Dairy farms with 60 to 200 cows clean and lime the rear of each cubicle by hand, twice a day. They need a radio-controlled machine that sweeps the rear of the beds and lays lime or sawdust on them in the same pass, while one person walks beside it. Bags are tipped in by hand. The machine works in slurry, ammonia and lime dust and is hosed down. The farmer and a local dealer look after it with hand tools and parts from an ordinary merchant.

If the radio link is lost, every drive must stop. A dead machine must be pushable. No moving part may be within reach through the filling opening, to ISO 13857.

| Need | Target or limit |
|---|---|
| Number a year | 60 |
| Build cost | up to €9,000 |
| Sweeping reach beyond the tyre | at least 1,000 mm |
| Beds above the passage | 250 mm; the brush must also lift clear |
| Bedding carried | 120 kg, at least 160 litres |
| Bedding laid | at least 20 litres/min, to 600 mm beyond the tyre |
| Width for gates, not sweeping | up to 1,200 mm |
| Length | up to 2,900 mm |
| Filling height | up to 1,500 mm |
| Turning round, not sweeping | in a passage 3.5 m wide |
| Travel | at least 4 km/h; 10% ramp, full, not sweeping |
| Side slope, full and reaching out | 3% |
| Supply | 24 V; 1 h at a mean 1,400 W |
| Empty mass, for slatted floors | up to 400 kg |
| Person leaning on the brush, not sweeping | 800 N |

## Design

**What the brief adds up to**

I take 315 kg empty, so 435 kg full. A 10% ramp with 5% rolling resistance asks 435 × 9.81 × 0.15 = 640 N. The hard cases are a brush far out on one side of a narrow machine, and that brush catching a cubicle post.

**1. Turning round in 3.5 m: three wheels, steered at the rear**

Two driven wheels stand in front. One rear wheel steers 70° each way, 985 mm behind the drive axle. The turning centre then lies 985/tan 70° + 40/sin 70° = 401 mm from the middle. That is outside the inner tyre, so both drive wheels still roll forwards. The tray's rear corner sweeps a 3.0 m circle.

- Four wheels with 35° of lock on the same body would need about 4.2 m.
- Two separately driven wheels and a free castor turn as tightly, but need a second traction motor and controller, and the brush's drag would pull them off line.

**2. One bought transaxle**

It gives 2 × 90 N m. On a 205 mm tyre radius that is 878 N, against 640 N needed. At 60 rpm the machine makes 4.6 km/h. Its motor brake holds 12 × 40 = 480 N m, or 2.3 kN at the tyres, and has a latching hand release for pushing. One motor, one controller and one differential serve the cost aim.

**3. A steering head for the worst sideways push**

Peak thrust is 2 × 135/0.205 = 1,317 N. At full lock 1,238 N of it acts sideways at the rear tyre. Two 6306 bearings, 72 mm apart, carry the stem. The lower one sees 1,238 × 431.5/72 = 7.4 kN, of 16 kN static.

A worm gear motor of 25 N m drives the stem 2:1 by chain, giving 48 N m and 54 at peak. The 40 mm trail asks 50 N m under that push, before tyre scrub. The worm holds the angle, but steering further at full thrust is marginal, so the control board must ease the thrust first.

On a dead machine the worm would hold the last angle too. You could then push it only along that line or curve, and perhaps not out of a passage. So the worm's free end has a hexagon socket, under a screw plug on the right. The motor's 300:1 is 6:1 in planetary gears and 50:1 in the worm. With the chain's 2:1, an 8 mm key takes the wheel from straight ahead to full lock in 70/360 × 100 = 19 turns. At an estimated 40% efficiency, even 54 N m at the stem asks only 54/(100 × 0.4) = 1.4 N m at the key. Press the stop button first: it keeps the steering motor dead. Turn the key with the brake closed, and latch the brake open only to push, or the machine can roll away on a ramp.

**4. Reaching out, yet passing a gate: a swinging arm**

A brush fixed at full reach would make the machine about 1,950 mm wide. Instead an arm carries the 970 mm brush 855 mm from an upright pivot and swings 90°, from ahead to the right.

The swing actuator pushes 2,000 N on a lever of at least 125 mm, so 250 N m. If the brush catches a post at full thrust, the arm sees about 1,317 × 0.83 = 1,090 N m, which would put 8.7 kN into an actuator rated 4.5 kN static. So its anchor plate turns on a pin and is held by an M4 shear bolt 37 mm away. I estimate that the bolt parts at 3.8 to 4.4 kN in the actuator. That is too close to 4.5: sample bolts must settle it, or a stronger actuator.

**5. Lifting the brush, and someone leaning on it**

The outer arm hinges from -10° to +24°. The lift actuator gives 4,000 N on 112 to 137 mm. With 800 N on the disc's rim it sees 800 × 847/112 = 6.1 kN, and the head's weight brings that to about 7.2 kN, of 8 kN static.

Both arms are 35 × 70 × 3 mm tube. The inner one reaches about 135 MPa at its first drain hole, of 235. Both hinges run on 16 mm stainless pins in PTFE-lined bushes, which need no grease in slurry.

**6. Bedding that bridges: flat floor and stirrer**

A 60° funnel under the same 740 mm rim holds only 117 litres in 546 mm. Raised to 160 litres, its rim stands at about 1,480 mm, and sawdust can still bridge in it. A flat floor 490 mm square, with an upright stirrer, holds about 188 litres with the rim at 1,360 mm.

Eight raked blades press about 0.2 litres each through a gated outlet: 8 × 0.2 × 15 rpm = 24 litres/min. The stirrer motor gives 120 N m, and 180 to start. I estimate 87 and 130 for 120 kg.

**7. Throwing to one side only**

A spinning disc would also lime the passage. A 110 mm cleated belt on 60 mm rollers at 1,200 rpm throws at about 4 m/s to the right. From 600 mm high it lands on the bed about 0.7 m beyond the tyre. Two upright rods spread the stream.

**8. Power, stop loop and cables**

1,400 W at 24 V is 58 A. Two 105 Ah lead batteries give roughly 63 Ah at that rate. Lithium would be lighter, but the mass limit doesn't need it and it costs more.

Key, stop button, radio relay, brake-release switch and processor lie in series with the main contactor's coil. Any of them cuts all drives, and the brake closes unless it is latched open by hand. Main leads are 25 mm², with a 150 A fuse between the batteries. Cables enter the power bay through sealed membranes. The lift actuator rocks 38° over its travel, so its lead hangs in a slack bow between clip and plug.

**9. Materials and making at 60 a year**

No part justifies a mould or press tool.

- Chassis, deck, console and head: laser-cut and folded S235, welded and painted. The box sides are 4.8 mm.
- Arms and hopper stand: sawn tube and laser-cut plate, hot-dip galvanised, with vents in closed tubes.
- Hopper (walls 1.5 mm, floor 3 mm) and conveyor (mostly 3 mm): stainless 304, because lime scours coatings off.
- Hubs, stem, pins and rollers: turned.
- Steering chain case: nylon powder printing, as its domed shape would otherwise need a mould.
- Bought: transaxle, wheels, gear motors, actuators, brush, belt, bearings, batteries, controllers and radio.

**Order of assembly**

1. Weld and paint the chassis with its console sides and handlebar.
2. Fit steering head, fork, chain drive and rear wheel.
3. Slide in the transaxle from the front; fit hubs and wheels.
4. Fit the controllers; wire and close the console.
5. Bolt on the deck with its arm frame and the actuator anchor.
6. Build the conveyor on a bench and bolt it on.
7. Fit stand, hopper floor with stirrer, walls and guard grid.
8. Fit gate lever, control box and receiver.
9. Pin on arms and actuators, then head and brush.
10. Wire up the rest, close the hatch and slide in the batteries.

**Service**

Four nuts free the battery drawer, which slides out 240 mm. A hatch opens the power bay. Two screws tension and track the belt. Each gear motor and actuator unplugs.

**Check against the brief**

- Reach: met, about 1,150 mm.
- Beds at 250 mm: met. The tips stand about 240 mm up with the arm level, and the lowest are at about 300 mm fully raised. The disc tips with the arm, so on lower beds mainly the outer bristles touch.
- 120 kg and 160 litres: met for volume, about 188 litres; stirring a full load is to be tested.
- 20 litres/min and 600 mm throw: to be tested; worked out at 24 and about 700.
- Width, length, filling height: met at about 970, 2,620 and 1,360 mm.
- Turning: met, 3.0 m.
- 4 km/h and 10% ramp: met, 4.6 km/h and 878 N, except for grip in slurry: the load on the drive wheels is to be worked out and the climb tested.
- 3% side slope: to be tested. Full and reaching out, I estimate that it tips at 0.18 g. The slope takes 0.03 g, and the control board is to keep cornering under 0.06 g by limiting speed by steering angle and arm position. This must be proved before release.
- 1 h at 1,400 W: to be tested; the margin is small, 63 Ah against 58. If the maker's one-hour figure is under 58, it needs larger batteries.
- Mass: 315 kg estimated; to be weighed.
- 800 N on the brush: missed with the arm out, where the machine tips and can fall on someone: 800 N on the disc's rim, 0.99 m outside the line through the wheels, makes 790 N m, and with its centre of mass about 0.65 m up the full machine resists only 0.18 × 435 × 9.81 × 0.65 = 500 N m. Empty, it lacks the bedding's 120 × 9.81 × 0.155 = 180 N m, whose weight lies 0.155 m inside that line, and resists only 320 N m. Before release it needs a support that holds it up whenever the brush stops with the arm out, which adds mass. The model doesn't have it yet. Still to be worked out are where it can stand, as the beds begin close beside the tyre, and how it comes down without power, as a lost radio link stops every drive. Actuator and arm hold by calculation and are to be tested, as is the balance with the arm folded ahead. There the 800 N acts 1.04 m ahead of the drive axle, so the empty machine's centre of mass must lie at least 0.27 m behind it, which is still to be worked out.
- Radio loss and pushing: provided for; to be tested. A dead machine is steered with the key, so you have to stop pushing and close the brake whenever the wheel needs a new angle.
- ISO 13857: met at the hopper, with 40 mm openings, the largest allowed, more than 200 mm above the tines. The drawing must bar any oversize.
- 60 a year: met, with no special tooling.
- €9,000: not costed. The single transaxle, lead batteries and tool-free parts serve it.
- Slurry, ammonia, lime dust and hosing: not shown. Gear motors and actuators are IP65 or better, but the transaxle, the radio receiver and several panel controls, the stop button among them, have no stated rating: ratings must be got, or covers added.
- Hand tools and merchants' parts: met for fasteners, bearings and chain; to be asked for the drives.

Two more things stay open. The brush has no float beyond its bristles; if it misses dirt on uneven beds, the lift needs a floating link. A snag in reverse is guarded mainly by low speed; whether the shear bolt frees the arm that way is to be worked out, or a release added.

design.py (build123d, millimetres) builds the pieces and their assembly, and ends with product, the parts list, where each made piece names the folder of its shop programs. Its other words: bodies: what moves as one, the first standing still; joins: how the copies of a body hold; joints: a tree, each at 0 in the pose drawn; stops: copies that meet at the end of a range; loops: pins that close a linkage; couples: gears, screws, belts and cables; rolls: how it runs on the floor; cables: drawn only; order: each copy with the way it comes from, and how far; show: about six seconds of the product at work; along: threaded on before the wire is fixed; carries: the load of its use; yearly: how many are made in a year; spec: the ratings, loads, sizes and flows of such a product; drives: what moves each axis; tools: tool points with their payload. Part 1 of 6:

FILE: design.py
"""Radio-controlled cubicle sweeper and bedder. It stands heading along +y, with the origin on the floor under the drive axle.

Sizes and places are in the machine's own frame, HEADING: x forward to the brush, y to the left, z up.
"""
import math
from functools import cache

from build123d import *


def sin(a):
    return math.sin(math.radians(a))


def cos(a):
    return math.cos(math.radians(a))


def tan(a):
    return math.tan(math.radians(a))


def ahead(point, angle, length):
    return (point[0] + length * cos(angle), point[1] + length * sin(angle))


# Stock sheet, inside bend radii and clearance holes
T15, T2, T27, T3, T35, T5, T6, T8, T10, T13 = 1.52, 1.9, 2.66, 3.04, 3.42, 4.76, 6.35, 7.94, 9.53, 12.7
RUBBER = 3
BEND_R = {T15: 2, T2: 2.5, T3: 4, T5: 6, T6: 8, T8: 12}
CLEAR = {3: 3.2, 4: 4.5, 5: 5.5, 6: 6.6, 8: 9, 10: 11, 12: 13.5}
PITCH = {3: 0.5, 4: 0.7, 5: 0.8, 6: 1, 8: 1.25, 10: 1.5, 12: 1.75, 16: 2}
KEYS = {20: (6, 6, 3.5, 2.8), 25: (8, 7, 4, 3.3), 30: (8, 7, 4, 3.3)}  # DIN 6885: width, height, depth in the shaft and in the hub
SHAFT_PLAY = 0.02  # comes off a shaft that slides into a bearing unit or hub
NEST_PLAY = 1  # on each side of a thin folded piece that sits in another, for bends, welds and paint; shims fill it at the covers, and the hopper's thin walls spring that far
BEARING_TIGHT, BUSH_TIGHT, PLASTIC_TIGHT = 0.02, 0.04, 0.08  # interference on the diameter: bearing rings; bushes; plugs and caps
GROMMET_HOLE, GROMMET_BORE = 40, 32
VENT_D, VENT_IN = 11, 25  # a closed tube has a vent near each end for the zinc bath
# Sealed cable entries: each cable's diameter and place
WALL_WAYS, CONSOLE_WAYS = ((11, -7, -4), (11, 7, -4), (8, 0, 9)), ((8, 0, 6), (8, 0, -6))
FOUR_WAYS = ((11, -7, -5), (11, 7, -5), (8, -5, 8), (8, 5, 8))
DECK_WAYS = tuple((d, *ahead((0, 0), 72 * k, 10.5)) for k, d in enumerate((12, 8, 9, 9, 8)))
# Keyed motor plugs with a screw collar: thread, diameter, length
SMALL_PLUG, MID_PLUG, BIG_PLUG, INLET_H, INLET_THREAD_L = (17, 23, 38), (21, 28, 44), (29, 38, 54), 12, 8

# Drive axle
TYRE_D, TYRE_W, LUG_H, LUGS, LUG_W, LUG_ANGLE = 410, 165, 15, 15, 20, 38
AXLE_Z = TYRE_D / 2
WHEEL_Y, WHEEL_DISC, WHEEL_PCD, WHEEL_PILOT = 315, 4, 115, 75  # the rim's seat on the hub; four M12
HUB_IN, HUB_OUT, HUB_NECK, HUB_FLANGE_D, HUB_RECESS, HUB_SEAT, HUB_WELD = 56, 14, 60, 145, 40, -6, 20  # lengths from the rim's seat
CAP_GROOVE_D, CAP_GROOVE_IN, CAP_GROOVE_W, CAP_BARB = 41.2, 3.5, 3, 0.4
HALF_SHAFT_D, AXLE_TUBE_D, AXLE_MOTOR_D, AXLE_MOTOR_UP = 25, 40, 125, 124
AXLE_CASE_Y, PAD_Y, PAD_UP, PAD_PITCH = -80, 166, 37, 60

# Chassis box
BOX_Y, BOX_REAR, BOX_FRONT, BOX_Z, SIDE_TOP = 195, -645, 80, 152, 502
INNER_Y = BOX_Y - T5
WALL_X, WALL_SCREW, AXLE_SLOT = -640, (-127, 283), 46
SADDLE_L, SADDLE_W, TIE_X, TIE_H = 100, 44, 75, 75
RAIL_H, RAIL_REAR, RAIL_TOP, RAIL_KNEE, RAIL_FOOT, RAIL_END = 62, -1049, 451, -807, -664, -492
RAIL_TAB_W, RAIL_TAB_H, RAIL_TAB_OFF = 36, 48, (-4, -8)
WALL_GROMMET = (100, 478)

# The batteries stand to the left, against the weight of the arm, in a drawer that slides out over the left rail on two runners
# Two rails hold its tail down, and two bolts stop it where the fuse and the whole outer battery are in the open; the inner battery then slides to the outer one's place.
# Right out, its 73 kg bear with 980 N on the sill and 270 N on the rails; it takes 140 N to start and 280 N at the end.
FLOOR_TOP, PARTITION_X, SILL_END, DRAIN_D, DRAIN_Y, DRAIN_PITCH = 203, -265, -225, 16, -170, 200
DRAWER_X, DRAWER_W, DRAWER_PLAY, DRAWER_END, DRAWER_SIDE, DRAWER_PULL = (WALL_X + T3 + PARTITION_X) / 2, 368, 2, -161, 40, 240
HORN_END, HORN_L, HORN_H, HORN_PLAY, DRAWER_RAIL_L, DRAWER_RAIL_H = -187, 40, 54, 1, 300, 15
RUNNER_T, RUNNER_W, RUNNER_PITCH, RUNNER_FROM, RUNNER_SCREW_Y, SINK_D = 6, 30, 310, -186, (-160, 0, 160), 12.4
DRAWER_Z = FLOOR_TOP + RUNNER_T
DRAWER_STOP = (HORN_END + HORN_L + DRAWER_PULL + 4, DRAWER_Z + (DRAWER_SIDE + HORN_H) / 2)
BATTERY_L, BATTERY_W, BATTERY_H, BATTERY_GAP, BATTERY_Y, POLE_X, POLE_Y, POLE_D, POLE_H = 330, 172, 220, 4, 17, 50, 135, 18, 16  # each size +-2
BATTERY_Z = DRAWER_Z + T3
STOP_L, STOP_W, HOLD_L, HOLD_W, HOLD_PITCH, HOLD_ROD_L, POLE_CLAMP_D, POLE_CLAMP_H = 300, 10, 364, 36, 343, 235, 30, 19
POLE_CLAMP_L, POLE_FUSE_L = 42, 90
OPENING_TOP, DOOR_W, DOOR_TOP, DOOR_STUD_PITCH, DOOR_STUD_Z = 461, 420, 465, 394, (250, 430)
DOOR_STUDS = [(DRAWER_X + s * DOOR_STUD_PITCH / 2, z) for s in (-1, 1) for z in DOOR_STUD_Z]
PULL_W, PULL_OUT, PULL_BAR, PULL_Z = 140, 48, 14, 340

# The power bay is welded tight between partition and shelf, and the deck closes it on a gasket
SHELF_Z, SHELF_END, PARTITION_ENTRY, SHELF_ENTRY, GASKET_T, GASKET_W = 343, -82, (100, 470), (85, 452), 8, 14
# place on the shelf, body, pitch of its two screws
TRACTION, BRUSH_DRIVER, TOOL_DRIVER = ((-137, 90), (95, 140, 45), 160), ((-137, -68), (90, 96, 35), 112), ((-223, -115), (70, 90, 30), 106)
CONTACTOR, FUSE_BOX = ((-223, -6), (45, 55, 55), 70), ((-223, 110), (70, 110, 40), 126)
SHELF_UNITS, UNIT_FOOT = (TRACTION, BRUSH_DRIVER, TOOL_DRIVER, CONTACTOR, FUSE_BOX), 4

# Deck
DECK_Z, DECK_REAR, DECK_FRONT, DECK_DROP, DECK_LIP_Y = 510, -865, 118, 43, 226
DECK_Y, DECK_UNDER = BOX_Y + T15 + T3, DECK_Z - T3  # it drops over the box with room, and shims fill that at the bolts
DECK_NOTCH_L, DECK_NOTCH = 40, 13  # the upper bends stop short of the rear corners
DECK_BOLT_X, DECK_BOLT_Z, SHIM_W, SHIM_H = (-470, 58), 490, 30, 22
DECK_ENTRY, HATCH_AT, HATCH_L, HATCH_W, HATCH_LAP, HATCH_SQUEEZE = (-228, -158), (-172, 26), 148, 282, 18, 0.5  # over the power bay
HATCH_STUDS = [(x * (HATCH_L + HATCH_LAP) / 2, y * (HATCH_W + HATCH_LAP) / 2) for x in (-1, 1) for y in (-1, 0, 1)]
DECK_END_H, APRON_H, APRON_W, APRON_PITCH, APRON_STRIP_H, APRON_HOLE_DOWN = 36, 300, 390, 150, 24, 18
RELEASE_Y, RELEASE_L, RELEASE_SLOT = 160, 160, (44, 18)  # the brake's hand lever stands out through the apron

# Console, from the steering axis on the underside of the steering base
STEER_X, BASE_Z, BASE_REAR, BASE_FRONT = -985, 395, -90, 154
CONSOLE_Y = BOX_Y - T3
KNEE, REAR_SLOPE, REAR_L, PANEL_SLOPE, PANEL_L, TOP_SLOPE, TOP_L, COVER_INSET = (-106, 125), 95, 122, 60, 124, 25, 33, 2
APEX, LEAN, CONSOLE_FRONT = (-18, 260), 34, 111
FRONT_CORNER = (CONSOLE_FRONT, APEX[1] - (CONSOLE_FRONT - APEX[0]) / tan(LEAN))
COVER_Y, NOTCH_Y, NOTCH_DOWN = CONSOLE_Y - NEST_PLAY, 163, 12
LIP_UP, LIP_W = 112, 14  # the lap seam along the panel's top
TAB_DEEP, TAB_W, TAB_PANEL, TAB_REAR = 22, 22, 100, -102
CONTROL_UP, GAUGE_Y, KEY_Y, STOP_Y, KNOB_Y, PANEL_HOLE, GAUGE_HOLE = 70, 127, 58, -22, (-91, -146), 22.3, 52.3
STRIP_UP, STRIP_Y, STRIP_PITCH, ISOLATOR_Y, ISOLATOR_DOWN, ISOLATOR_TURN, ISOLATOR_PITCH = 20, 82, 100, -87, 56, 70, 48
SIDE_PLUGS, SIDE_PLUG_HOLE, SIDE_PLUG_D = ((-26, 151), (10, 144)), 25, 30
CHARGE_THREAD = 24  # the charging socket sits in the rear one of these holes on the left
BASE_ENTRY, LEAD_X, LEAD_CLIP_Y = (55, 160), -72, (70, -50)  # the two battery leads are clipped along the rear of the base
FRONT_L, FRONT_EAR_L, FRONT_BOLTS, FRONT_GROMMET = 215, 70, ((18, 17), (-32, 38)), 95  # up the slope, and inward

# Handlebar and transmitter tray
LEG_D, LEG_WALL, LEG_R, LEG_BEHIND, LEG_FOOT_Z, LEG_BEND_Z, LEG_OVER = 25, 2, 75, 15, 540, 668, 16
BAR_D, BAR_Y, BAR_Z, BAR_SCREW_PITCH = 22, 264, 939, 70
LEG_Y = CONSOLE_Y - LEG_D / 2
LEG_LOW, LEG_RISE = (LEG_BEND_Z - LEG_FOOT_Z) / cos(LEAN), (BAR_Z - LEG_BEND_Z) / cos(LEAN)
SPLAY = math.degrees(math.atan2(BAR_Y - LEG_Y, LEG_RISE))
LEG_HIGH = LEG_RISE / cos(SPLAY) + LEG_OVER
LEG_FOOT_X, BAR_X = (STEER_X + APEX[0] - LEG_BEHIND / cos(LEAN) + (BASE_Z + APEX[1] - z) * tan(LEAN) for z in (LEG_FOOT_Z, BAR_Z))
TRAY_SLOPE, TRAY_FRONT, TRAY_REAR, TRAY_Y, TRAY_LIP, TRAY_GUSSET, TRAY_GUSSET_L = 15, 12, -178, 160, 38, 78, 100
TRAY_SEAT_W, TRAY_SEAT_L = 28, 180
TRAY_BACK_H, TRAY_WING, TRAY_SCREW_PITCH, TRAY_SCREW_UP = 50, 68, 125, 25
TREAD_L, TREAD_W, TREAD_PITCH, TREAD_ROWS, TREAD_COLUMNS = 24, 4, 32, 4, 9

# Steering
REAR_TYRE_D, REAR_TYRE_W, REAR_HUB, REAR_PIN_D, TRAIL = 300, 100, 75, 20, 40
REAR_AXLE_Z = REAR_TYRE_D / 2
FORK_Y, FORK_TOP, FORK_REAR, FORK_FRONT, FORK_NOSE, FORK_GAP, CROWN_Y, FLAG_UP = 68, 333, -56, 42, 24, 24, 44, 30
# The stem runs in two 6306 bearings, 72 apart in one piloted housing: 1.24 kN sideways at the tyre puts 7.4 kN on the lower one, of 16 kN static
STEM_D, STEM_COLLAR, STEM_TOP, STEM_KEY_Z, STEM_KEY_L, MAGNET_D, MAGNET_H, MAGNET_SEAT = 30, 40, 480, 460, 25, 10, 14, 5
STEM_BEARING, STEM_RACE, STEM_BALL, STEM_SEATS, STEM_FLOAT = (STEM_D, 72, 19), 48, 12, (350, 422), 0.2
HOUSING_D, HOUSING_PLAY, HOUSING_BORE, HOUSING_FLANGE_D, HOUSING_FLANGE_T, HOUSING_PCD = 84, 0.2, 62, 130, 12, 108
HOUSING_TOP = STEM_SEATS[1] + STEM_BEARING[2]
CIRCLIP_GROOVE, CIRCLIP_SLOT, CIRCLIP_T, CIRCLIP_B, CIRCLIP_LUG, CIRCLIP_GAP = 28.6, 1.6, 1.5, 3.5, 5, 4.2  # DIN 471, 30 x 1.5
# The board steers 70 degrees to each side; 2 further, a tail on the fork's crown meets a post under the base
STEER_STOP, STEER_POST_Y, STEER_POST_D, STEER_POST_L, CROWN_TAIL = 72, 76, 16, 66, 84
CHAIN_PITCH, ROLLER_D, CHAIN_LINKS, WHEEL_TEETH, PINION_TEETH, TOOTH_W = 9.525, 6.35, 56, 30, 15, 5.3  # 06B-1
CHAIN_C, CHAIN_ANGLE, PINION_BORE, SPROCKET_L, CHAIN_TAKE_UP = 157.9, -54, 20, 28, 3
CHAIN_GUARD_H, CHAIN_GUARD_FOOT, CHAIN_GUARD_BOLTS = 64, 25, [(137, y) for y in (180, -180)]
PINION_AT = ahead((0, 0), CHAIN_ANGLE, CHAIN_C)
SENSOR_GAP, SENSOR_H, SENSOR_PITCH, SENSOR_W, SENSOR_POST, SENSOR_FOOT, SENSOR_BOLT = 2, 14, 32, 56, -62, -90, (-80, 20)
# The chain case: radii at the stem and the pinion, height, wall, the turret over the hub, the arch over the gearbox's bolts, and the feet
CHAIN_CASE_R, CHAIN_CASE_H, CHAIN_CASE_WALL, CHAIN_CASE_GAP, TURRET_D, TURRET_H, TURRET_HOLE = (57, 36), 58, 2.5, 1, 62, 83, 16
CHAIN_ARCH_D, CHAIN_ARCH_H, CHAIN_FEET, CHAIN_FOOT_W, CHAIN_FOOT_T = 100, 10, ((0, 67), (100, 54), (100, -54)), 18, 5
# flange units: length, width, bolt pitch, bolt hole, flange, housing, ring's middle, bore, seat, inner ring, its short end, outer ring, rim
UCFL204 = (113, 60, 90, 12, 12, 25.5, 15, 20, 47, 31, 12.7, 17, 28.2)
UCFC205, UNIT_PILOT_H = (115, 64, 90, 12, 7, 21, 10, 25, 52, 34.1, 14.3, 17, 33.7), 6  # round, with a pilot
UNIT_SCREW_IN = 4.5  # the set screw, from the long end of the inner ring
CHAIN_Z = HOUSING_TOP + T5 + 1 + TOOTH_W / 2
CIRCLIP_Z = CHAIN_Z - TOOTH_W / 2 + SPROCKET_L + STEM_FLOAT
# worm gear motors: half width, height, worm's offset, motor's start, diameter and length, bolt circle, shaft
STEER_GEAR, STIR_GEAR, BRUSH_GEAR = (42, 72, 32, 62, 62, 120, 70, 20), (55, 88, 46, 66, 84, 134, 100, 25), (48, 74, 42, 165, 100, 245, 95, 25)

# Hopper and its stand
HOPPER_X, HOPPER_Z, HOPPER_LOW, HOPPER_WIDE, BAND_H, HOPPER_H, RIM_H, RIM_W, BAND_BOLT_UP = -500, 855, 245, 370, 50, 505, 25, 22, 24
HOPPER_TILT = math.degrees(math.atan2(HOPPER_WIDE - HOPPER_LOW, HOPPER_H - RIM_H - BAND_H))
PAN, PAN_H, PAN_BOLT_Y, PAN_SHAFT_HOLE = HOPPER_LOW - T15 - NEST_PLAY, 38, 105, 38
OUTLET, OUTLET_L, OUTLET_W = (45, 135), 50, 110
GRID_UP, GRID_HALF, GRID_CELLS, GRID_PITCH, GRID_BAR, GRID_BOLT, GRID_TAB_W, GRID_TAB_LEG = 375, 332, 14, 45, 5, (320, 90), 560, 25
GRID_RIB_H, GRID_RIB_PITCH = 25, 4 * GRID_PITCH
GATE_W, GATE_REAR, GATE_FRONT, GATE_PLAY, GUIDE_L, GUIDE_W, KEEPER_W = 130, -178, 160, 1, 390, 12, 21
WINDOW_REAR, WINDOW_L, WINDOW_W, GATE_BAR_X, GATE_BAR_D, HANGER_W = 38, 56, 112, -132, 20, 80
# Eight raked blades each press 0.2 litres through the open outlet, 24 litres a minute at 15 rpm. The gear motor gives 120 N m, and 180 to start, either way round.
# 120 kg of bedding take 87 N m to run and 130 to start; a hopper overfilled with lime to the rim takes 163
STIR_HUB_D, STIR_HUB_H, STIR_UP, STIR_DISC_D, STIR_DISC_UP, TINE_D, TINE_L, TINE_R = 50, 45, 6, 200, 36, 14, 100, 120
BLADES, BLADE_ROOT, BLADE_R, BLADE_TOP, BLADE_L, BLADE_RAKE = 8, 70, 205, 26, 36, 60
TUBE, CROSS_W, TUBE_WALL, CROSS_X, STUB_L = 30, 40, 2, 223, 208
CRUSH_D, CRUSH_WALL = 14, 2.5
STAND_Z = HOPPER_Z - TUBE / 2
POST_Y, POST, POST_WALL, SOCKET, SOCKET_WALL, SOCKET_H, SOCKET_BOLT_UP = 150, 40, 3, 50, 4, 122, 100
FOOT_REAR, FOOT_FRONT, FOOT_W, FOOT_BOLTS = -112, 73, 62, (-92, 55)  # from the socket's axis
STRUT_TOP, STRUT_FOOT, SHOE_L, SHOE_W, SHOE_OFF, SHOE_BOLTS = (HOPPER_X + CROSS_X, 222), (-335, 105), 86, 86, (24, -18), ((0, -44), (48, -44))
TIES, TIE_W, TIE_T, STIR_CABLE = (170, 250), 4.8, 1.3, 8  # up the right strut
LEVER_BAR_Y, LEVER_BAR_REAR, LEVER_X = 300, -925, -853
QUADRANT_W, QUADRANT_R, QUADRANT_SLOT_R, LEVER_SWING, LEVER_SET = 154, 128, 98, 28, 9
LEVER_W, LEVER_DOWN, LEVER_UP, LEVER_ARM, GRIP, GRIP_L, GRIP_BACK, ROD_W, ROD_EYE = 26, 58, 151, 85, 20, 250, 16, 11, 24
LEVER_BORE, GRIP_WALL, NECK = 10.1, 1.5, 8  # the clamp bolt's square neck runs in the quadrant's slot
KNOB_D, KNOB_H, KNOB_HUB, KNOB_DEEP = 40, 26, 14, 14  # DIN 6336
LEVER_Y = LEVER_BAR_Y + TUBE / 2 + T8
ROD_REAR = (LEVER_X - LEVER_DOWN * sin(LEVER_SET), STAND_Z - LEVER_DOWN * cos(LEVER_SET))
ROD_FRONT = (HOPPER_X + GATE_BAR_X, 800)
CURTAIN_TOP, CURTAIN_LOW, CURTAIN_LEFT, CURTAIN_RIGHT, CURTAIN_NOTCH, CURTAIN_RAIL_H = 1025, 545, 277, -125, (-38, 800), 30
CURTAIN_BOLT_Y, CURTAIN_BOLT_DOWN, CURTAIN_POST_Y, CURTAIN_POST_D = (-15, 120, 255), 18, 240, 16
CURTAIN_X = HOPPER_X - HOPPER_LOW - (CURTAIN_TOP - HOPPER_Z - BAND_H) * tan(HOPPER_TILT) - T6

# Control box and receiver, from the middle of the box's back
CASE_Y, CASE_Z, CASE_W, CASE_H, CASE_DEEP, LID_DEEP, CASE_WALL = -172, 917, 255, 205, 50, 20, 3
CASE_RIM, CASE_PLATE_W, CASE_PLATE_H, CASE_SPACER_Y, CASE_SPACER_L = 7, 235, 190, -165, 140
CASE_X = HOPPER_X - CROSS_X - CROSS_W / 2 - CROSS_W - T3
CASE_SCREWS, LID_SCREWS = [(x, y) for x in (-104, 104) for y in (-74, 80)], [(x, y) for x in (-117, 117) for y in (-92, 92)]
BOARD_AT, BOARD_L, BOARD_W, BOARD_T, BOARD_HOLE_IN, BOARD_UP = (0, 16), 190, 110, 1.6, 5, 11
BOARD_CORNER, PLUG_ROW = 3, -38
BOARD_PLUGS = {"receiver": (-76, PLUG_ROW), "console": (-47, PLUG_ROW), "steering": (-17, PLUG_ROW), "swing": (10, PLUG_ROW), "lift": (42, PLUG_ROW), "chassis": (73, PLUG_ROW), "supply": (82, 0)}
BOARD_HOLES = [(x * (BOARD_L / 2 - BOARD_HOLE_IN), y * (BOARD_W / 2 - BOARD_HOLE_IN)) for x in (-1, 0, 1) for y in (-1, 1)]
GLANDS, GLAND_PITCH, GLAND_UP = len(BOARD_PLUGS), 31, 26
GLAND_X = [(k - (GLANDS - 1) / 2) * GLAND_PITCH for k in range(GLANDS)]
RECEIVER_AT, RECEIVER_W, RECEIVER_H, RECEIVER_DEEP = (-10, -14), 172, 142, 84
RECEIVER_EARS, RECEIVER_CORNERS = ([(x * a, y * b) for x in (-1, 1) for y in (-1, 1)] for a, b in ((74, 79), (83, 68)))
RECEIVER_SEAM = RECEIVER_DEEP - 18

# Cross conveyor, from the idler's axis: along the belt to the left, square to it, and forward
IDLER_AT, BELT_SLOPE, ROLLER_PITCH, BELT_ROLLER_D, ROLLER_W, BELT_W, BELT_T = (-455, -190, 566), 6, 450, 60, 120, 110, 2.5
CLEATS, CLEAT_H, CLEAT_W, CLEAT_L = 9, 6, 10, 90
TROUGH, TROUGH_LOW, TROUGH_FOOT, TROUGH_END, FRONT_FOOT_END = 64, -44, 98, 515, 395
REAR_WALL_H, REAR_WALL_START, FRONT_WALL_H, FRONT_WALL_START, TAKE_UP = 50, -32, 104, -48, 12
FOOT_HOLES, BEARER_OFF, BEARER_LEFT = (115, 330), 84, 170
ARCH_Y, ARCH_W, ARCH_H = -8, 60, 12  # the cables pass under the bearers
BED_FROM, BED_TO, BED_LIP, BED_BOLTS, BED_BOLT_H = 45, 385, 32, (130, 300), 12
IDLER_AXLE_D, IDLER_SHOULDER, IDLER_BEARING, IDLER_BORE, IDLER_SPACER_D, CROWN_TAPER, CROWN_L = 15, 18, (15, 35, 11), 25, 21, 0.5, 25  # 6202-2RS
IDLER_SLIDE, IDLER_FLOAT = 0.01, 0.5  # the inner rings stand still, so they slide on the axle, and have this room to each side
COLLAR_D, COLLAR_BORE, COLLAR_L, TENSION_LUG, TENSION_AT, TENSION_SCREW_L = 24, 8.5, 16, 20, 42, 80
ROLLER_STUB, ROLLER_BORE, ROLLER_BORE_L, ROLLER_SCREW_W, BELT_MOTOR_PCD, BELT_MOTOR_L = 42, 14, 36, 44, 74, 205
# The chute is closed all round. ISO 13857: its mouth is 20 high, and 200 below the stirrer
CHUTE_RIGHT, CHUTE_NECK, CHUTE_LEFT, CHUTE_REAR, CHUTE_MOUTH, CHUTE_GAP, CHUTE_EAR, ROLLER_GUARD_FROM = 66, 125, 208, 2 - TROUGH, 20, 3, 42, 395
# A pan closes the trough under the return run, 3.5 below the cleats; its lip, square to the belt under the idler, closes the nip over the deck
BELT_PAN_GAP, BELT_PAN_LIP, BELT_PAN_FLANGE = 3.5, 11, 18
BELT_PAN_TOP = -BELT_ROLLER_D / 2 - BELT_T - CLEAT_H - BELT_PAN_GAP
CHUTE_BOLTS, WALL_BOLT_H, WING_BOLT, WING_L = (255, 365), 74, -8, 95
SPREADER_AT, SPREADER_L, SPREADER_ROD_X, SPREADER_ROD_D, SPREADER_ROD_L, SPREADER_BOLT_Y = (-452, -255, 491), 200, (2, 50), 12, 186, -222

# Brush arm, from the swing axis: along the arm, to its left, and height above the floor
PIVOT, FOLDED, SWING_RANGE, LIFT_RANGE = (-85, -245), 14, 90, (-10, 24)
BEAM_X, BEAM_TOP, BEAM_RIGHT, BEAM_LEFT = 70, 655, -168, 305
SIDE_BEAM_W, SIDE_BEAM_H, SIDE_BEAM_WALL, SIDE_BEAM_OFF, SIDE_BEAM_REAR, GUSSET_L = 50, 100, 3, 40, -20, 95
LUG_LOW, LUG_TOP, LUG_R, PIVOT_RIB_W, PIVOT_RIB_TOE = 488, 618, 22, 19, 32
BEAM_RIB_L, BEAM_RIB_W, BEAM_RIB_AT, BEAM_CLIP_AT, BEAM_CLIP_TURN = 70, 12, (132, 560), (266, 612), 45
PIN_D, PIN_PLAY, PIN_THREAD, PIN_THREAD_L, PIN_HEX, PIN_HEAD, PIN_FLOAT, KEEPER_H = 16, 0.04, 12, 20, 24, 10, 0.5, 14
BIG_THREAD, BIG_THREAD_L = 16, 30  # of the rear pin and the anchor pin
BUSH_D, BUSH_L, BUSH_FLANGE, BUSH_T = 18, 17, 24, 1
SLEEVE_D, SLEEVE_L = 40, 111
SLEEVE_Z = LUG_LOW + T8 + BUSH_T
ARM_W, ARM_H, ARM_WALL, ARM_ROOT_Z, ARM_RISE, ARM_COPE = 35, 70, 3, 560, 6.5, 12
BLOCK_S, BLOCK_L, BLOCK_LOW, BLOCK_TOP, BLOCK_GAP, BLOCK_HEEL, BLOCK_CHIN, BLOCK_LID_L = 262, 158, 507, 667.5, 48.5, 58, 36, 120
HINGE, BOOM_TAIL, BOOM_SLEEVE_D, BOOM_SLEEVE_L = (308, 591), 20, 25, 45.5
CHEEK_T = BLOCK_GAP / 2 + T6
EYE_D, EYE_W, EYE_PIN, EYE_PIN_L, BOSS_D, BOSS_SPIGOT, BOSS_TAP, BOSS_DRILL = 28, 28, 12, 50, 25, 20, 38, 44
SWING_EYE, SWING_ANCHOR, JAW_GAP, JAW_L, SPIKE_D, SPIKE_L, SPIKE_HEX, SPIKE_THREAD, SPIKE_THREAD_L = (300, -6), (165, 345), 29, 76, 10, 50, 17, 8, 14
SWING_Z = BLOCK_TOP + T10 + EYE_W / 2
# The actuator's anchor turns freely on a greased pin through both flanges of the beam, whose nut seats on a shoulder, and is held by a shear bolt
# That parts at 220 to 255 N m, friction included: with the arm out 3.8 to 4.4 kN in the actuator, of 4.5 static, and the arm swings back.
# The actuator's stall, 2.2 kN on a lever of 77 at most, puts 4.2 kN on the bolt, which yields at 4.8.
ANCHOR_PIVOT, SHEAR_ARM, ANCHOR_BORE, ANCHOR_PLAY, ANCHOR_PIN_OUT, SHEAR_D, SHEAR_BORE = (93, 285), 37, 22, 0.2, 5, 4, 4.1
ANCHOR_HOLES = (ANCHOR_PIVOT, (ANCHOR_PIVOT[0], ANCHOR_PIVOT[1] - SHEAR_ARM))
# The lift actuator works on a lever of 112 to 137: the head's weight and 800 N on the disc's rim make 7.2 kN in it at most, of 8 kN static
LIFT_FOOT, LIFT_EYE, LIFT_TIE, LIFT_LUG_R, LIFT_LUG_TOP, LIFT_BOSS_OUT = (405, 495), (670, 605), (315, 528), 24, 566, 8
LIFT_SEAT = CHEEK_T + T13 + LIFT_BOSS_OUT
LIFT_T = LIFT_SEAT + EYE_W / 2
ANCHOR_BOSS_L, PIN_BOSS_L, BOOM_BOSS_L, LIFT_TIE_L = 50, 50, LIFT_SEAT + ARM_W / 2 + 4, 2 * CHEEK_T + T13
CLIP_S, CLIP_Z = 285, 642  # the screws of the cable clips
LIFT_BOW_CLIP, LIFT_BOW_PLUG = 80, 70  # the lift actuator's lead lies in a bow, slack with the brush right down: its corners, from the clip and from the plug
# P-clips: cable, from its axis to the screw and to the legs' end, straight rubber, the rubber's arc
LIFT_CLIP, BRUSH_CLIP, LEAD_CLIP = (7, 12, 18, 4.36, 278), (12, 13.5, 19.5, 5.93, 289), (22, 19, 25, 8.41, 301)
CLIP_W, CLIP_T, CLIP_LINER, CLIP_BEND, CLIP_HOLE, CLIP_WIDE, CLIP_LEGS = 12, 0.8, 1.5, 1.5, 5.3, 14.4, 1.8
# actuators: pin to pin when drawn in, stroke, tube, rod, motor, its length, its offset, front pin to the tube's end
SWING_RAM, LIFT_RAM = (520, 385, 50, 25, 48, 110, 52, 70), (255, 100, 40, 25, 46, 85, 46, 30)
RAM_GEAR_FROM, RAM_GEAR_TO = 22, 62

# Brush head, from the brush's axis
BRUSH_S, HEAD_TURN, HEAD_WEB, HEAD_RIGHT, HEAD_WING, HEAD_LEFT, HEAD_RETURN, HEAD_FRONT = 855, 31, -75, -25, 45, 119, 52, 75
HEAD_LOW, HEAD_TOP, GUARD_BOLT_OUT, GUARD_BOLT_UP, GUARD_BOLT_U = 520, 650, 45, (30, 93), -38
PILOT_D, PILOT_PLAY, GEAR_PILOT_H, ACCESS_D = 70, 0.04, 3, 16  # gearbox and bearing sit in two bores that are cut in line
HEAD_WALL_H = HEAD_TOP - T6 - HEAD_LOW - T8
TILT_D, TILT_BOLT_R, TILT_RANGE = 90, 32, 10
TILT_S, TILT_V = BRUSH_S + (HEAD_WEB - T13) / cos(HEAD_TURN), -(HEAD_WEB - T13) * tan(HEAD_TURN)
BRUSH_Z, BRUSH_FLANGE_D, BRUSH_PCD, BRUSH_BOLT_ANGLE, BRUSH_SHAFT_D, BRUSH_KEY_Z, BRUSH_KEY_L = 470, 200, 160, -105, 25, 694, 63
BRUSH_COLLAR_D, BRUSH_COLLAR_H, BRUSH_SPIGOT = 40, 8, 15  # the flange is welded against the collar, and the spigot centres the disc
BRUSH_GEAR_TURN, HOLLOW_TOP, TUNNEL_END, TUNNEL_FLANGE = 12, BRUSH_GEAR[1] + 2, -22, 110
BRUSH_SHAFT_L = HEAD_TOP + HOLLOW_TOP - 1 - BRUSH_Z
BRUSH_KEYSEAT = (BRUSH_KEY_L + 12, BRUSH_KEY_Z + 6 - BRUSH_Z)  # length, middle
DISC_D, DISC_T, DISC_BOSS_D, DISC_BOSS_H, TUFT_D, TUFT_DROP = 600, 24, 380, 8, 17, 182
TUFT_ROWS = ((84, 287, 466), (72, 262, 420), (60, 237, 374))  # tufts, radius at the root and at the tip
WASHER_D, PAYLOAD = 38, 120
STUD_H, PLUG_H, PLUG_DEEP, GLAND_H = 14, 4, 12, 26


# ---------------------------------------------------------------- sketches and features that many pieces share
X, Y, Z = Vector(1, 0, 0), Vector(0, 1, 0), Vector(0, 0, 1)
UP = (Align.CENTER, Align.CENTER, Align.MIN)
CUT = Mode.SUBTRACT


def spot(point, way=Z, across=None):
    """A place whose z axis points along way."""
    return Location(Plane(origin=point, z_dir=way, x_dir=across))


def outline(*points):
    """A face through (x, y) or (x, y, corner radius)."""
    area = sum(a[0] * b[1] - b[0] * a[1] for a, b in zip(points, points[1:] + points[:1]))
    with BuildSketch() as face:
        Polygon(*[p[:2] for p in (points if area > 0 else points[::-1])], align=None)
        for x, y, *radius in points:
            if radius:
                fillet(face.vertices().sort_by_distance((x, y, 0))[0], radius[0])
    return face.sketch


def beside(path, t):
    """The path, moved t to its left."""
    ways = [(Vector(b) - Vector(a)).normalized() for a, b in zip(path, path[1:])]
    lefts = [Z.cross(w) for w in ways]
    return [tuple(Vector(p) + (a + b) * (t / (1 + a.dot(b))))[:2] for p, a, b in zip(path, lefts[:1] + lefts, lefts + lefts[-1:])]


def folded(t, *path):
    """The section of a folded sheet that lies to the left of the path."""
    r, other = BEND_R[t], beside(path, t)
    left = [(Vector(b) - Vector(a)).cross(Vector(c) - Vector(b)).Z > 0 for a, b, c in zip(path, path[1:], path[2:])]
    near = [(*p, r + t if turn else r) for p, turn in zip(path[1:], left)]
    far = [(*p, r if turn else r + t) for p, turn in zip(other[1:], left)]
    return outline(path[0], *near, path[-1], other[-1], *far[::-1], other[0])


def half_section(*points):
    """Half the section of a round piece about z, through (radius, z) or (radius, z, chamfer)."""
    corners = []
    for before, (r, z, *c), after in zip(points[-1:] + points, points, points[1:] + points[:1]):
        corners += [tuple(Vector(r, z) + (Vector(n[:2]) - Vector(r, z)).normalized() * c[0])[:2] for n in (before, after)] if c else [(r, z)]
    return Plane.XZ * outline(*corners)


def tube_section(w, h, wall):
    with BuildSketch() as section:
        RectangleRounded(w, h, 2 * wall)
        RectangleRounded(w - 2 * wall, h - 2 * wall, wall, mode=CUT)
    return section.sketch


def prism(sketch, plane, start, end, mode=Mode.ADD):
    extrude(plane.offset(start) * sketch, amount=end - start, dir=plane.z_dir, mode=mode)


def block(xs, ys, zs, mode=Mode.ADD):
    with Locations(tuple(sum(v) / 2 for v in (xs, ys, zs))):
        Box(*(abs(v[1] - v[0]) for v in (xs, ys, zs)), mode=mode)


def barrel(d, start, end, way=Z, at=(0, 0, 0), mode=Mode.ADD):
    with Locations(spot(Vector(at) + way * min(start, end), way)):
        Cylinder(d / 2, abs(end - start), align=UP, mode=mode)


def holes(d, points, way=Z, reach=15):
    """Through holes, which run reach to each side of their points."""
    with Locations(*[spot(p, way) for p in points]):
        Cylinder(d / 2, 2 * reach, mode=CUT)


def drilled(d, depth, at, way, bottom=None):
    """A blind hole with the drill's point; a tapped one is d wide to depth, and goes on at the tap drill's size to bottom."""
    core, bottom = (d - PITCH[d], bottom) if bottom else (d, depth)
    steps = [(d / 2, depth), (core / 2, depth)] if core < d else []
    revolve(spot(at, way) * half_section((0, 0), (d / 2, 0), *steps, (core / 2, bottom), (0, bottom + core / 2 / tan(70))), Axis(at, way), mode=CUT)


def key_section(d, length, z):
    """The outline of a key on the +x side of a shaft along z, seen along x."""
    with BuildSketch() as key:
        with Locations((0, z)):
            SlotOverall(length, KEYS[d][0], rotation=90)
    return key.sketch


def keyway(d, start, end):
    block((0, d / 2 + KEYS[d][3]), (-KEYS[d][0] / 2, KEYS[d][0] / 2), (start, end), CUT)


def circle_of(pcd, count, start=45):
    return [ahead((0, 0), start + k * 360 / count, pcd / 2) for k in range(count)]


def plate(t, face, *drillings):
    """A flat piece on z = 0, with (diameter, points) for each size of hole."""
    with BuildPart() as part:
        with BuildSketch():
            add(face)
            for d, points in drillings:
                with Locations(*points):
                    Circle(d / 2, mode=CUT)
        extrude(amount=t)
    return part.part


def oblong(length, width, radius=2, at=(0, 0)):
    return outline(*[(at[0] + x * length / 2, at[1] + y * width / 2, radius) for x, y in ((-1, -1), (1, -1), (1, 1), (-1, 1))])


def round_face(d):
    with BuildSketch() as face:
        Circle(d / 2)
    return face.sketch


def box_tube(w, h, wall, start, end, *drillings):
    """A length of box section along x, w wide in y, with (diameter, points, way, reach) for each size of hole."""
    with BuildPart() as part:
        prism(tube_section(w, h, wall), Plane.YZ, start, end)
        for drilling in drillings:
            holes(*drilling)
    return part.part


def turned(*points):
    with BuildPart() as part:
        revolve(half_section(*points), Axis.Z)
    return part.part


def sleeve(d, length, bore=BUSH_D):
    return turned((bore / 2, 0, 0.5), (d / 2, 0, 0.5), (d / 2, length, 0.5), (bore / 2, length, 0.5))


def thread_end(d, length, shoulder):
    """The profile of a thread below z = shoulder, with its relief."""
    root, relief = d / 2 - 0.75 * PITCH[d], 2 * PITCH[d]
    return [(0, shoulder - length), (d / 2, shoulder - length, 0.8 * PITCH[d]), (d / 2, shoulder - relief), (root, shoulder - relief), (root, shoulder)]


def rod(d, length):
    with BuildPart() as part:
        Cylinder(d / 2, length, align=UP)
    return part.part


# ---------------------------------------------------------------- frames of the groups
def side(y, x=0, z=0):
    """An upright plate along the machine: its x forward, its y up, its thickness from y toward the right."""
    return spot((x, y, z), -Y, X)


def across(x, y=0, z=0):
    """An upright plate across the machine: its x to the left, its y up, its thickness from x forward."""
    return spot((x, y, z), X, Y)


def console_face(slope):
    """A face of the console's cover, from the knee: x to the right, y up the face, z outward."""
    return spot((KNEE[0], 0, KNEE[1]), (-sin(slope), 0, cos(slope)), -Y)


def point(frame, *xyz):
    return (frame * Pos(*xyz)).position


def way_of(frame, direction=Z):
    return point(frame, *direction) - frame.position


def between(a, b, x_dir):
    return spot(a, (b - a).normalized(), x_dir)


HEADING = Rot(0, 0, 90)
CONSOLE = Pos(STEER_X, 0, BASE_Z)
PANEL, REAR_FACE = console_face(PANEL_SLOPE), console_face(REAR_SLOPE)
FRONT_FACE = spot((FRONT_CORNER[0], 0, FRONT_CORNER[1]), (-cos(LEAN), 0, -sin(LEAN)), (-sin(LEAN), 0, cos(LEAN)))  # x up the slope, z inward
TABS = [PANEL * Pos(0, TAB_PANEL, -T2), REAR_FACE * Pos(0, TAB_REAR, -T2)]
COVER_HOLES = [(p.X, p.Z) for p in (point(tab, 0, 0, T2 - TAB_DEEP) for tab in TABS)]
FRONT_HOLES = [(p.X, p.Z) for p in (point(FRONT_FACE, up, 0, deep) for up, deep in FRONT_BOLTS)]
LEG_WAY = Vector(-sin(LEAN), 0, cos(LEAN))
TRAY = Pos(BAR_X, 0, BAR_Z) * Rot(0, -TRAY_SLOPE, 0) * Pos(0, 0, -BAR_D / 2 - T5)
HOPPER = Pos(HOPPER_X, 0, HOPPER_Z)
LEVER = side(LEVER_Y + T10, LEVER_X, STAND_Z) * Rot(0, 0, -LEVER_SET)
CASE = spot((CASE_X, CASE_Y, CASE_Z), -X, -Y)
RECEIVER = CASE * Pos(*RECEIVER_AT, CASE_DEEP + LID_DEEP)
CONVEYOR = spot(IDLER_AT, X, (0, cos(BELT_SLOPE), sin(BELT_SLOPE)))
ARM = Pos(*PIVOT, 0) * Rot(0, 0, FOLDED)
HEAD = ARM * Pos(BRUSH_S, 0, 0) * Rot(0, 0, HEAD_TURN)
SWING_LINE = (Vector(*SWING_ANCHOR, SWING_Z), point(ARM, *SWING_EYE, SWING_Z))
LIFT_LINE = tuple(point(ARM, s, LIFT_T, z) for s, z in (LIFT_FOOT, LIFT_EYE))
SWING_FRAME, LIFT_FRAME = between(*SWING_LINE, Z.cross(SWING_LINE[1] - SWING_LINE[0])), between(*LIFT_LINE, way_of(ARM, Y))
SWING_OUT, LIFT_OUT = ((b - a).length for a, b in (SWING_LINE, LIFT_LINE))
STEER_DRIVE = spot((STEER_X + PINION_AT[0], PINION_AT[1], BASE_Z), -Z, -X)
STIR_DRIVE = spot((HOPPER_X, 0, HOPPER_Z), -Z, Y)
BRUSH_DRIVE = HEAD * Pos(0, 0, HEAD_TOP)
HUBS = [spot((0, s * WHEEL_Y, AXLE_Z), Y * s, X) for s in (1, -1)]
REAR_AXLE = side(0, STEER_X - TRAIL, REAR_AXLE_Z)
SPREADER = Pos(*SPREADER_AT)
WHEEL_R, PINION_R = (CHAIN_PITCH / 2 / sin(180 / n) for n in (WHEEL_TEETH, PINION_TEETH))
CHAIN_LEAN = math.degrees(math.asin((WHEEL_R - PINION_R) / CHAIN_C))
CHAIN_RUN = CHAIN_C * cos(CHAIN_LEAN) / CHAIN_PITCH
CHAIN = Pos(STEER_X, 0, CHAIN_Z) * Rot(0, 0, CHAIN_ANGLE)
CHAIN_CASE, SENSOR_SEAT = CONSOLE * Pos(0, 0, T8) * Rot(0, 0, CHAIN_ANGLE), CONSOLE * Pos(0, 0, T8) * Rot(0, 0, -90)
STEM_TURN = CHAIN_ANGLE + 90 - CHAIN_LEAN
PINION_TURN = STEM_TURN - (math.ceil(CHAIN_RUN) - CHAIN_RUN) * 360 / PINION_TEETH
PINION = spot((STEER_X + PINION_AT[0], PINION_AT[1], CHAIN_Z), -Z, (cos(PINION_TURN), sin(PINION_TURN), 0))
STEM = Pos(STEER_X, 0, FORK_TOP) * Rot(0, 0, STEM_TURN)
# each motor's socket, on the motor
STEER_INLET = spot((-STEER_GEAR[2], STEER_GEAR[3] + STEER_GEAR[5], STEER_GEAR[1] / 2), Y)
STIR_INLET = spot((-STIR_GEAR[2] - STIR_GEAR[4] / 2, STIR_GEAR[3] + 25, STIR_GEAR[1] / 2), -X)
BRUSH_INLET, BELT_INLET = spot((30, BRUSH_GEAR[3] + BRUSH_GEAR[5] - 45, 8)), spot((-40, 0, BELT_MOTOR_L - 40), -X)
SWING_INLET, LIFT_INLET = spot((-SWING_RAM[2] / 2, 0, 42), -X), spot((LIFT_RAM[6], LIFT_RAM[4] / 2, 42), Y)


# ---------------------------------------------------------------- chassis
def side_plate(rear, opening):
    with BuildPart() as part:
        with BuildSketch():
            add(outline((rear, BOX_Z - AXLE_Z, 3), (BOX_FRONT, BOX_Z - AXLE_Z, 12), (BOX_FRONT, SIDE_TOP - AXLE_Z, 3), (rear, SIDE_TOP - AXLE_Z, 3)))
            with Locations((BOX_FRONT, 0)):  # the transaxle slides in from the front
                SlotCenterToCenter(2 * BOX_FRONT, AXLE_SLOT, mode=CUT)
            with Locations(*[(x, DECK_BOLT_Z - AXLE_Z) for x in DECK_BOLT_X]):
                Circle(CLEAR[8] / 2, mode=CUT)
            if opening:
                add(oblong(DRAWER_W + 2 * DRAWER_PLAY, OPENING_TOP - FLOOR_TOP, 3, (DRAWER_X, (OPENING_TOP + FLOOR_TOP) / 2 - AXLE_Z)), mode=CUT)
        extrude(amount=T5)
    return part.part


def make_left_side_plate():
    return side_plate(RAIL_FOOT, opening=True)


def make_right_side_plate():
    return side_plate(BOX_REAR, opening=False)


def make_rear_wall():
    high = DECK_UNDER - BOX_Z
    return plate(T3, oblong(2 * INNER_Y, high, 1, (0, BOX_Z + high / 2)), (GROMMET_HOLE, [WALL_GROMMET]), (CLEAR[8], [DRAWER_STOP]), (5, [WALL_SCREW]))


def floor_and_wall(length, z, entry):
    """A floor at the height z, from the foot of the wall that is folded up at its front."""
    prism(folded(T3, (0, SIDE_TOP - z), (0, 0), (-length, 0)), Plane.XZ, -INNER_Y, INNER_Y)
    holes(GROMMET_HOLE, [(0, entry[0], entry[1] - z)], X)


RUNNER_POINTS = [(DRAWER_X + s * RUNNER_PITCH / 2, y) for s in (1, -1) for y in RUNNER_SCREW_Y]


def make_floor():
    """Under the batteries; its wall is the partition to the power bay."""
    with BuildPart() as part:
        floor_and_wall(PARTITION_X - WALL_X - T3, FLOOR_TOP, PARTITION_ENTRY)
        holes(DRAIN_D, [(DRAWER_X - PARTITION_X + s * DRAIN_PITCH / 2, DRAIN_Y) for s in (1, -1)])
        holes(CLEAR[5], [(x - PARTITION_X, y) for x, y in RUNNER_POINTS])
        holes(CLEAR[8], [(0, DRAWER_STOP[0], DRAWER_STOP[1] - FLOOR_TOP)], X)
    return part.part


def unit_screws(unit):
    (x, y), _, pitch = unit
    return [(x, y - pitch / 2), (x, y + pitch / 2)]


def make_shelf():
    with BuildPart() as part:
        floor_and_wall(SHELF_END - PARTITION_X - 2 * T3, SHELF_Z, SHELF_ENTRY)
        holes(CLEAR[5], [(x + T3 - SHELF_END, y, 0) for unit in SHELF_UNITS for x, y in unit_screws(unit)])
    return part.part


def make_bay_gasket():
    """Closed-cell sponge under the deck; the walls' edges press 3 mm into it."""
    length = SHELF_END - PARTITION_X - T3
    with BuildPart() as part:
        with BuildSketch():
            RectangleRounded(length + GASKET_W, 2 * BOX_Y, 2)
            RectangleRounded(length - GASKET_W, 2 * (BOX_Y - GASKET_W), 4, mode=CUT)
        extrude(amount=GASKET_T)
    return part.part


def make_drawer_runner():
    """It lies on the floor and over the sill; its screws' heads are sunk below its face."""
    end = BOX_Y + T10
    with BuildPart() as part:
        prism(oblong(RUNNER_W, end - RUNNER_FROM, 3, (0, (end + RUNNER_FROM) / 2)), Plane.XY, 0, RUNNER_T)
        with Locations(*[(0, y, RUNNER_T) for y in RUNNER_SCREW_Y]):
            CounterSinkHole(CLEAR[5] / 2, SINK_D / 2, counter_sink_angle=90)
    return part.part


def make_drawer_rail():
    return plate(T8, oblong(DRAWER_RAIL_L, DRAWER_RAIL_H, at=(HORN_END + DRAWER_RAIL_L / 2, DRAWER_RAIL_H / 2)))


def make_battery_tray():
    """A channel with a lip at its far end. There its sides rise to two horns, which run under the rails and meet the stop bolts."""
    half, zone, front = DRAWER_W / 2, BEND_R[T3] + T3, HORN_END + HORN_L
    start, lip = DRAWER_END + zone, half - zone - 1
    horn = outline((HORN_END, zone + 2, 3), (start, zone + 2), (start, DRAWER_SIDE), (front, DRAWER_SIDE), (front, HORN_H, 2), (HORN_END, HORN_H, 6))
    with BuildPart() as part:
        prism(folded(T3, (-half, DRAWER_SIDE), (-half, 0), (half, 0), (half, DRAWER_SIDE)), Plane.XZ, -BOX_Y, -start)
        prism(folded(T3, (DRAWER_END - T3, DRAWER_SIDE), (DRAWER_END - T3, 0), (start, 0)), Plane.YZ, -lip, lip)
        for x in (-half, half - T3):
            prism(horn, Plane.YZ, x, x + T3)
    return part.part


HOLD_HOLES = [(s * HOLD_PITCH / 2, 0) for s in (1, -1)]

def make_battery_stop():
    """One lies at each end of the batteries, and takes a rod of the hold-down bar."""
    return plate(T10, oblong(STOP_W, STOP_L), (6, [(0, 0)]))


def make_hold_down_bar():
    return plate(T6, oblong(HOLD_L, HOLD_W, 5), (CLEAR[6], HOLD_HOLES))


def make_battery_door():
    """The drawer's front; the slot under it, between the runners, airs the batteries."""
    low = DRAWER_Z + 1
    return plate(T3, oblong(DOOR_W, DOOR_TOP - low, 8, (DRAWER_X, (DOOR_TOP + low) / 2)), (CLEAR[8], DOOR_STUDS))


def make_door_handle():
    outer, inner, out = PULL_W / 2, PULL_W / 2 - PULL_BAR, PULL_OUT - PULL_BAR
    return plate(T8, outline((outer, 0), (outer, PULL_OUT, 20), (-outer, PULL_OUT, 20), (-outer, 0), (-inner, 0), (-inner, out, 8), (inner, out, 8), (inner, 0)))


def make_front_tie():
    return plate(T5, oblong(2 * INNER_Y, TIE_H))


def make_axle_saddle():
    return plate(T10, oblong(SADDLE_L, SADDLE_W), (8, [(x, INNER_Y - SADDLE_W / 2 - PAD_Y) for x in (-PAD_PITCH / 2, PAD_PITCH / 2)]))


# Each rail is welded from three mitred flats, and is drawn from its top rear corner.
RAIL_UPPER = [(x - RAIL_REAR, z - RAIL_TOP) for x, z in ((RAIL_REAR, RAIL_TOP), (RAIL_KNEE, RAIL_TOP), (RAIL_FOOT, BOX_Z + RAIL_H), (RAIL_END, BOX_Z + RAIL_H))]
RAIL_LOWER = beside(RAIL_UPPER, -RAIL_H)


def mitred_flat(k, *drillings):
    return plate(T10, outline(*[(*p, 1) for p in RAIL_UPPER[k:k + 2] + RAIL_LOWER[k:k + 2][::-1]]), *drillings)


def make_rail_head():
    x, z = FRONT_HOLES[1]
    return mitred_flat(0, (CLEAR[8], [(STEER_X + x - RAIL_REAR, BASE_Z + z - RAIL_TOP)]))


def make_rail():
    return mitred_flat(1)


def make_rail_foot():
    return mitred_flat(2)


def make_left_rail():
    """The left rail's foot, which runs on as the sill of the drawer's opening."""
    heel, end = Vector(RAIL_LOWER[2]), SILL_END - RAIL_REAR
    toe = heel + (Vector(RAIL_UPPER[2]) - heel) * (FLOOR_TOP - BOX_Z) / RAIL_H
    return plate(T10, outline((heel.X, heel.Y, 1), (end, heel.Y, 4), (end, toe.Y, 4), (toe.X, toe.Y, 1)))


def make_rail_tab():
    return plate(T3, oblong(RAIL_TAB_W, RAIL_TAB_H, 3, RAIL_TAB_OFF), (CLEAR[8], [(0, 0)]))


# ---------------------------------------------------------------- console and handlebar
COVER_PATH = (ahead(ahead(KNEE, PANEL_SLOPE, PANEL_L), TOP_SLOPE, TOP_L), ahead(KNEE, PANEL_SLOPE, PANEL_L), KNEE, ahead(KNEE, REAR_SLOPE, -REAR_L))


def make_console_side():
    _, shoulder, knee, heel = beside(COVER_PATH, -COVER_INSET)
    return plate(T3, outline((heel[0], 0, 3), (CONSOLE_FRONT, 0, 3), (*FRONT_CORNER, 3), (*APEX, 5), (*shoulder, 5), (*knee, 5)), (CLEAR[8], COVER_HOLES + FRONT_HOLES),
                 (SIDE_PLUG_HOLE, SIDE_PLUGS))


HOUSING_HOLES, STEER_POSTS = circle_of(HOUSING_PCD, 6, 0), [(0, s * STEER_POST_Y) for s in (1, -1)]
SENSOR_HOLES, LEAD_SCREWS = [(SENSOR_BOLT[0], s * SENSOR_BOLT[1]) for s in (1, -1)], [(LEAD_X + LEAD_CLIP[1], y) for y in LEAD_CLIP_Y]


def make_steering_base():
    with BuildPart() as part:
        with BuildSketch():
            add(oblong(BASE_FRONT - BASE_REAR, 2 * CONSOLE_Y, at=((BASE_FRONT + BASE_REAR) / 2, 0)))
            with Locations(PINION_AT):
                with Locations(*circle_of(STEER_GEAR[6], 4)):  # the gearbox slides to tension the chain
                    SlotCenterToCenter(2 * CHAIN_TAKE_UP, CLEAR[8], rotation=CHAIN_ANGLE, mode=CUT)
        extrude(amount=T8)
        holes(HOUSING_D, [(0, 0)])
        holes(8, HOUSING_HOLES)
        holes(STEER_POST_D + 0.2, STEER_POSTS)
        holes(PINION_BORE + 2 * CHAIN_TAKE_UP + 2, [PINION_AT])
        holes(6, [point(CONSOLE.inverse() * SENSOR_SEAT, *at) for at in SENSOR_HOLES])
        holes(5, LEAD_SCREWS + [point(CONSOLE.inverse() * CHAIN_CASE, *at) for at in CHAIN_FEET])
        holes(CLEAR[6], CHAIN_GUARD_BOLTS)
        holes(GROMMET_HOLE, [BASE_ENTRY])
    return part.part


def make_chain_guard():
    """It closes the console under the front cover."""
    with BuildPart() as part:
        prism(folded(T3, (BASE_FRONT - CHAIN_GUARD_FOOT, 0), (BASE_FRONT, 0), (BASE_FRONT, CHAIN_GUARD_H), (CONSOLE_FRONT + 2, CHAIN_GUARD_H)), Plane.XZ, -COVER_Y, COVER_Y)
        holes(CLEAR[6], CHAIN_GUARD_BOLTS, Z, 5)
    return part.part


def make_chain_guard_end():
    """It keeps fingers out of the guard above the rail."""
    rear, front, top = CONSOLE_FRONT + 2, BASE_FRONT - T3, CHAIN_GUARD_H - T3
    return plate(T3, outline((rear, T3, 1), (front, T3, BEND_R[T3]), (front, top, BEND_R[T3]), (rear, top, 1)))


def make_console_cover():
    with BuildPart() as part:
        prism(folded(T2, *COVER_PATH), Plane.XZ, -COVER_Y, COVER_Y)
        for s in (1, -1):  # the handlebar's legs pass here
            prism(oblong(60, 120, 3, (s * (NOTCH_Y + 30), PANEL_L - NOTCH_DOWN + 60)), Plane(PANEL), -40, 5, CUT)
        holes(GAUGE_HOLE, [point(PANEL, -GAUGE_Y, CONTROL_UP, 0)], way_of(PANEL))
        holes(PANEL_HOLE, [point(PANEL, -y, CONTROL_UP, 0) for y in (KEY_Y, STOP_Y, *KNOB_Y)], way_of(PANEL))
        holes(CLEAR[4], [point(PANEL, -STRIP_Y + s * STRIP_PITCH / 2, STRIP_UP, 0) for s in (1, -1)], way_of(PANEL), 4)
        holes(PANEL_HOLE, [point(REAR_FACE, -ISOLATOR_Y, -ISOLATOR_DOWN, 0)], way_of(REAR_FACE))
        holes(CLEAR[4], [point(REAR_FACE, -ISOLATOR_Y, s * ISOLATOR_PITCH / 2 - ISOLATOR_DOWN, 0) for s in (1, -1)], way_of(REAR_FACE), 4)
    return part.part


def make_panel_lip():
    """It sheds the water from the console's top clear of the controls."""
    return plate(T2, oblong(2 * COVER_Y, LIP_W, 1))


def make_cover_tab():
    half, deep = TAB_W / 2, TAB_DEEP - T2
    return plate(T8, outline((-half, 0), (half, 0), (half, deep + half, 10), (-half, deep + half, 10)), (8, [(0, deep)]))


def make_front_cover():
    """x up the slope, z inward."""
    zone, (up, deep) = BEND_R[T2] + T2, FRONT_BOLTS[1]
    ear = outline((FRONT_EAR_L, zone), (FRONT_EAR_L, 26, 5), (up + 4, deep + 14, 10), (up - 15, deep + 3, 10), (up - 5, deep - 14, 8), (0, zone + 8), (0, zone))
    with BuildPart() as part:
        prism(folded(T2, (-COVER_Y, zone + 2), (-COVER_Y, 0), (COVER_Y, 0), (COVER_Y, zone + 2)), Plane.YZ, 0, FRONT_EAR_L)
        prism(outline((0, zone + 2 - COVER_Y), (FRONT_L, zone + 2 - COVER_Y, 3), (FRONT_L, COVER_Y - zone - 2, 3), (0, COVER_Y - zone - 2)), Plane.XY, 0, T2)
        for start in (-COVER_Y, COVER_Y - T2):
            prism(ear, Plane.XZ, start, start + T2)
        holes(CLEAR[8], [(x, s * COVER_Y, z) for x, z in FRONT_BOLTS for s in (1, -1)], Y, 4)
        holes(GROMMET_HOLE, [(FRONT_GROMMET, 0, 0)])
    return part.part


def make_handlebar_leg():
    """From its foot along z; it splays toward +x."""
    with BuildPart() as part:
        with BuildLine(Plane.XZ) as path:
            FilletPolyline((0, 0), (0, LEG_LOW), (LEG_HIGH * sin(SPLAY), LEG_LOW + LEG_HIGH * cos(SPLAY)), radius=LEG_R)
        with BuildSketch():
            Circle(LEG_D / 2)
            Circle(LEG_D / 2 - LEG_WALL, mode=CUT)
        sweep(path=path.line)
    return part.part


BAR_END = BAR_Y - 6


def make_handlebar():
    """Along x; the legs lie in its xz plane, the screws along bar_screw."""
    with BuildPart() as part:
        barrel(BAR_D, -BAR_END, BAR_END, X)
        barrel(BAR_D - 2 * LEG_WALL, -BAR_END, BAR_END, X, mode=CUT)
        for s in (1, -1):
            holes(LEG_D, [(s * BAR_Y, 0, 0)], Vector(s * sin(SPLAY), 0, cos(SPLAY)), 30)
        holes(CLEAR[6], [(k * BAR_SCREW_PITCH, 0, 0) for k in (-1, 0, 1)], Vector(0, -sin(LEAN - TRAY_SLOPE), cos(LEAN - TRAY_SLOPE)))
    return part.part


def make_tray_seat():
    """A flat under the handlebar, against which the tray is clamped."""
    return plate(T5, oblong(TRAY_SEAT_W, TRAY_SEAT_L, 4, (TRAY_FRONT - TRAY_SEAT_W / 2, 0)), (CLEAR[6], [(0, k * BAR_SCREW_PITCH) for k in (-1, 0, 1)]))
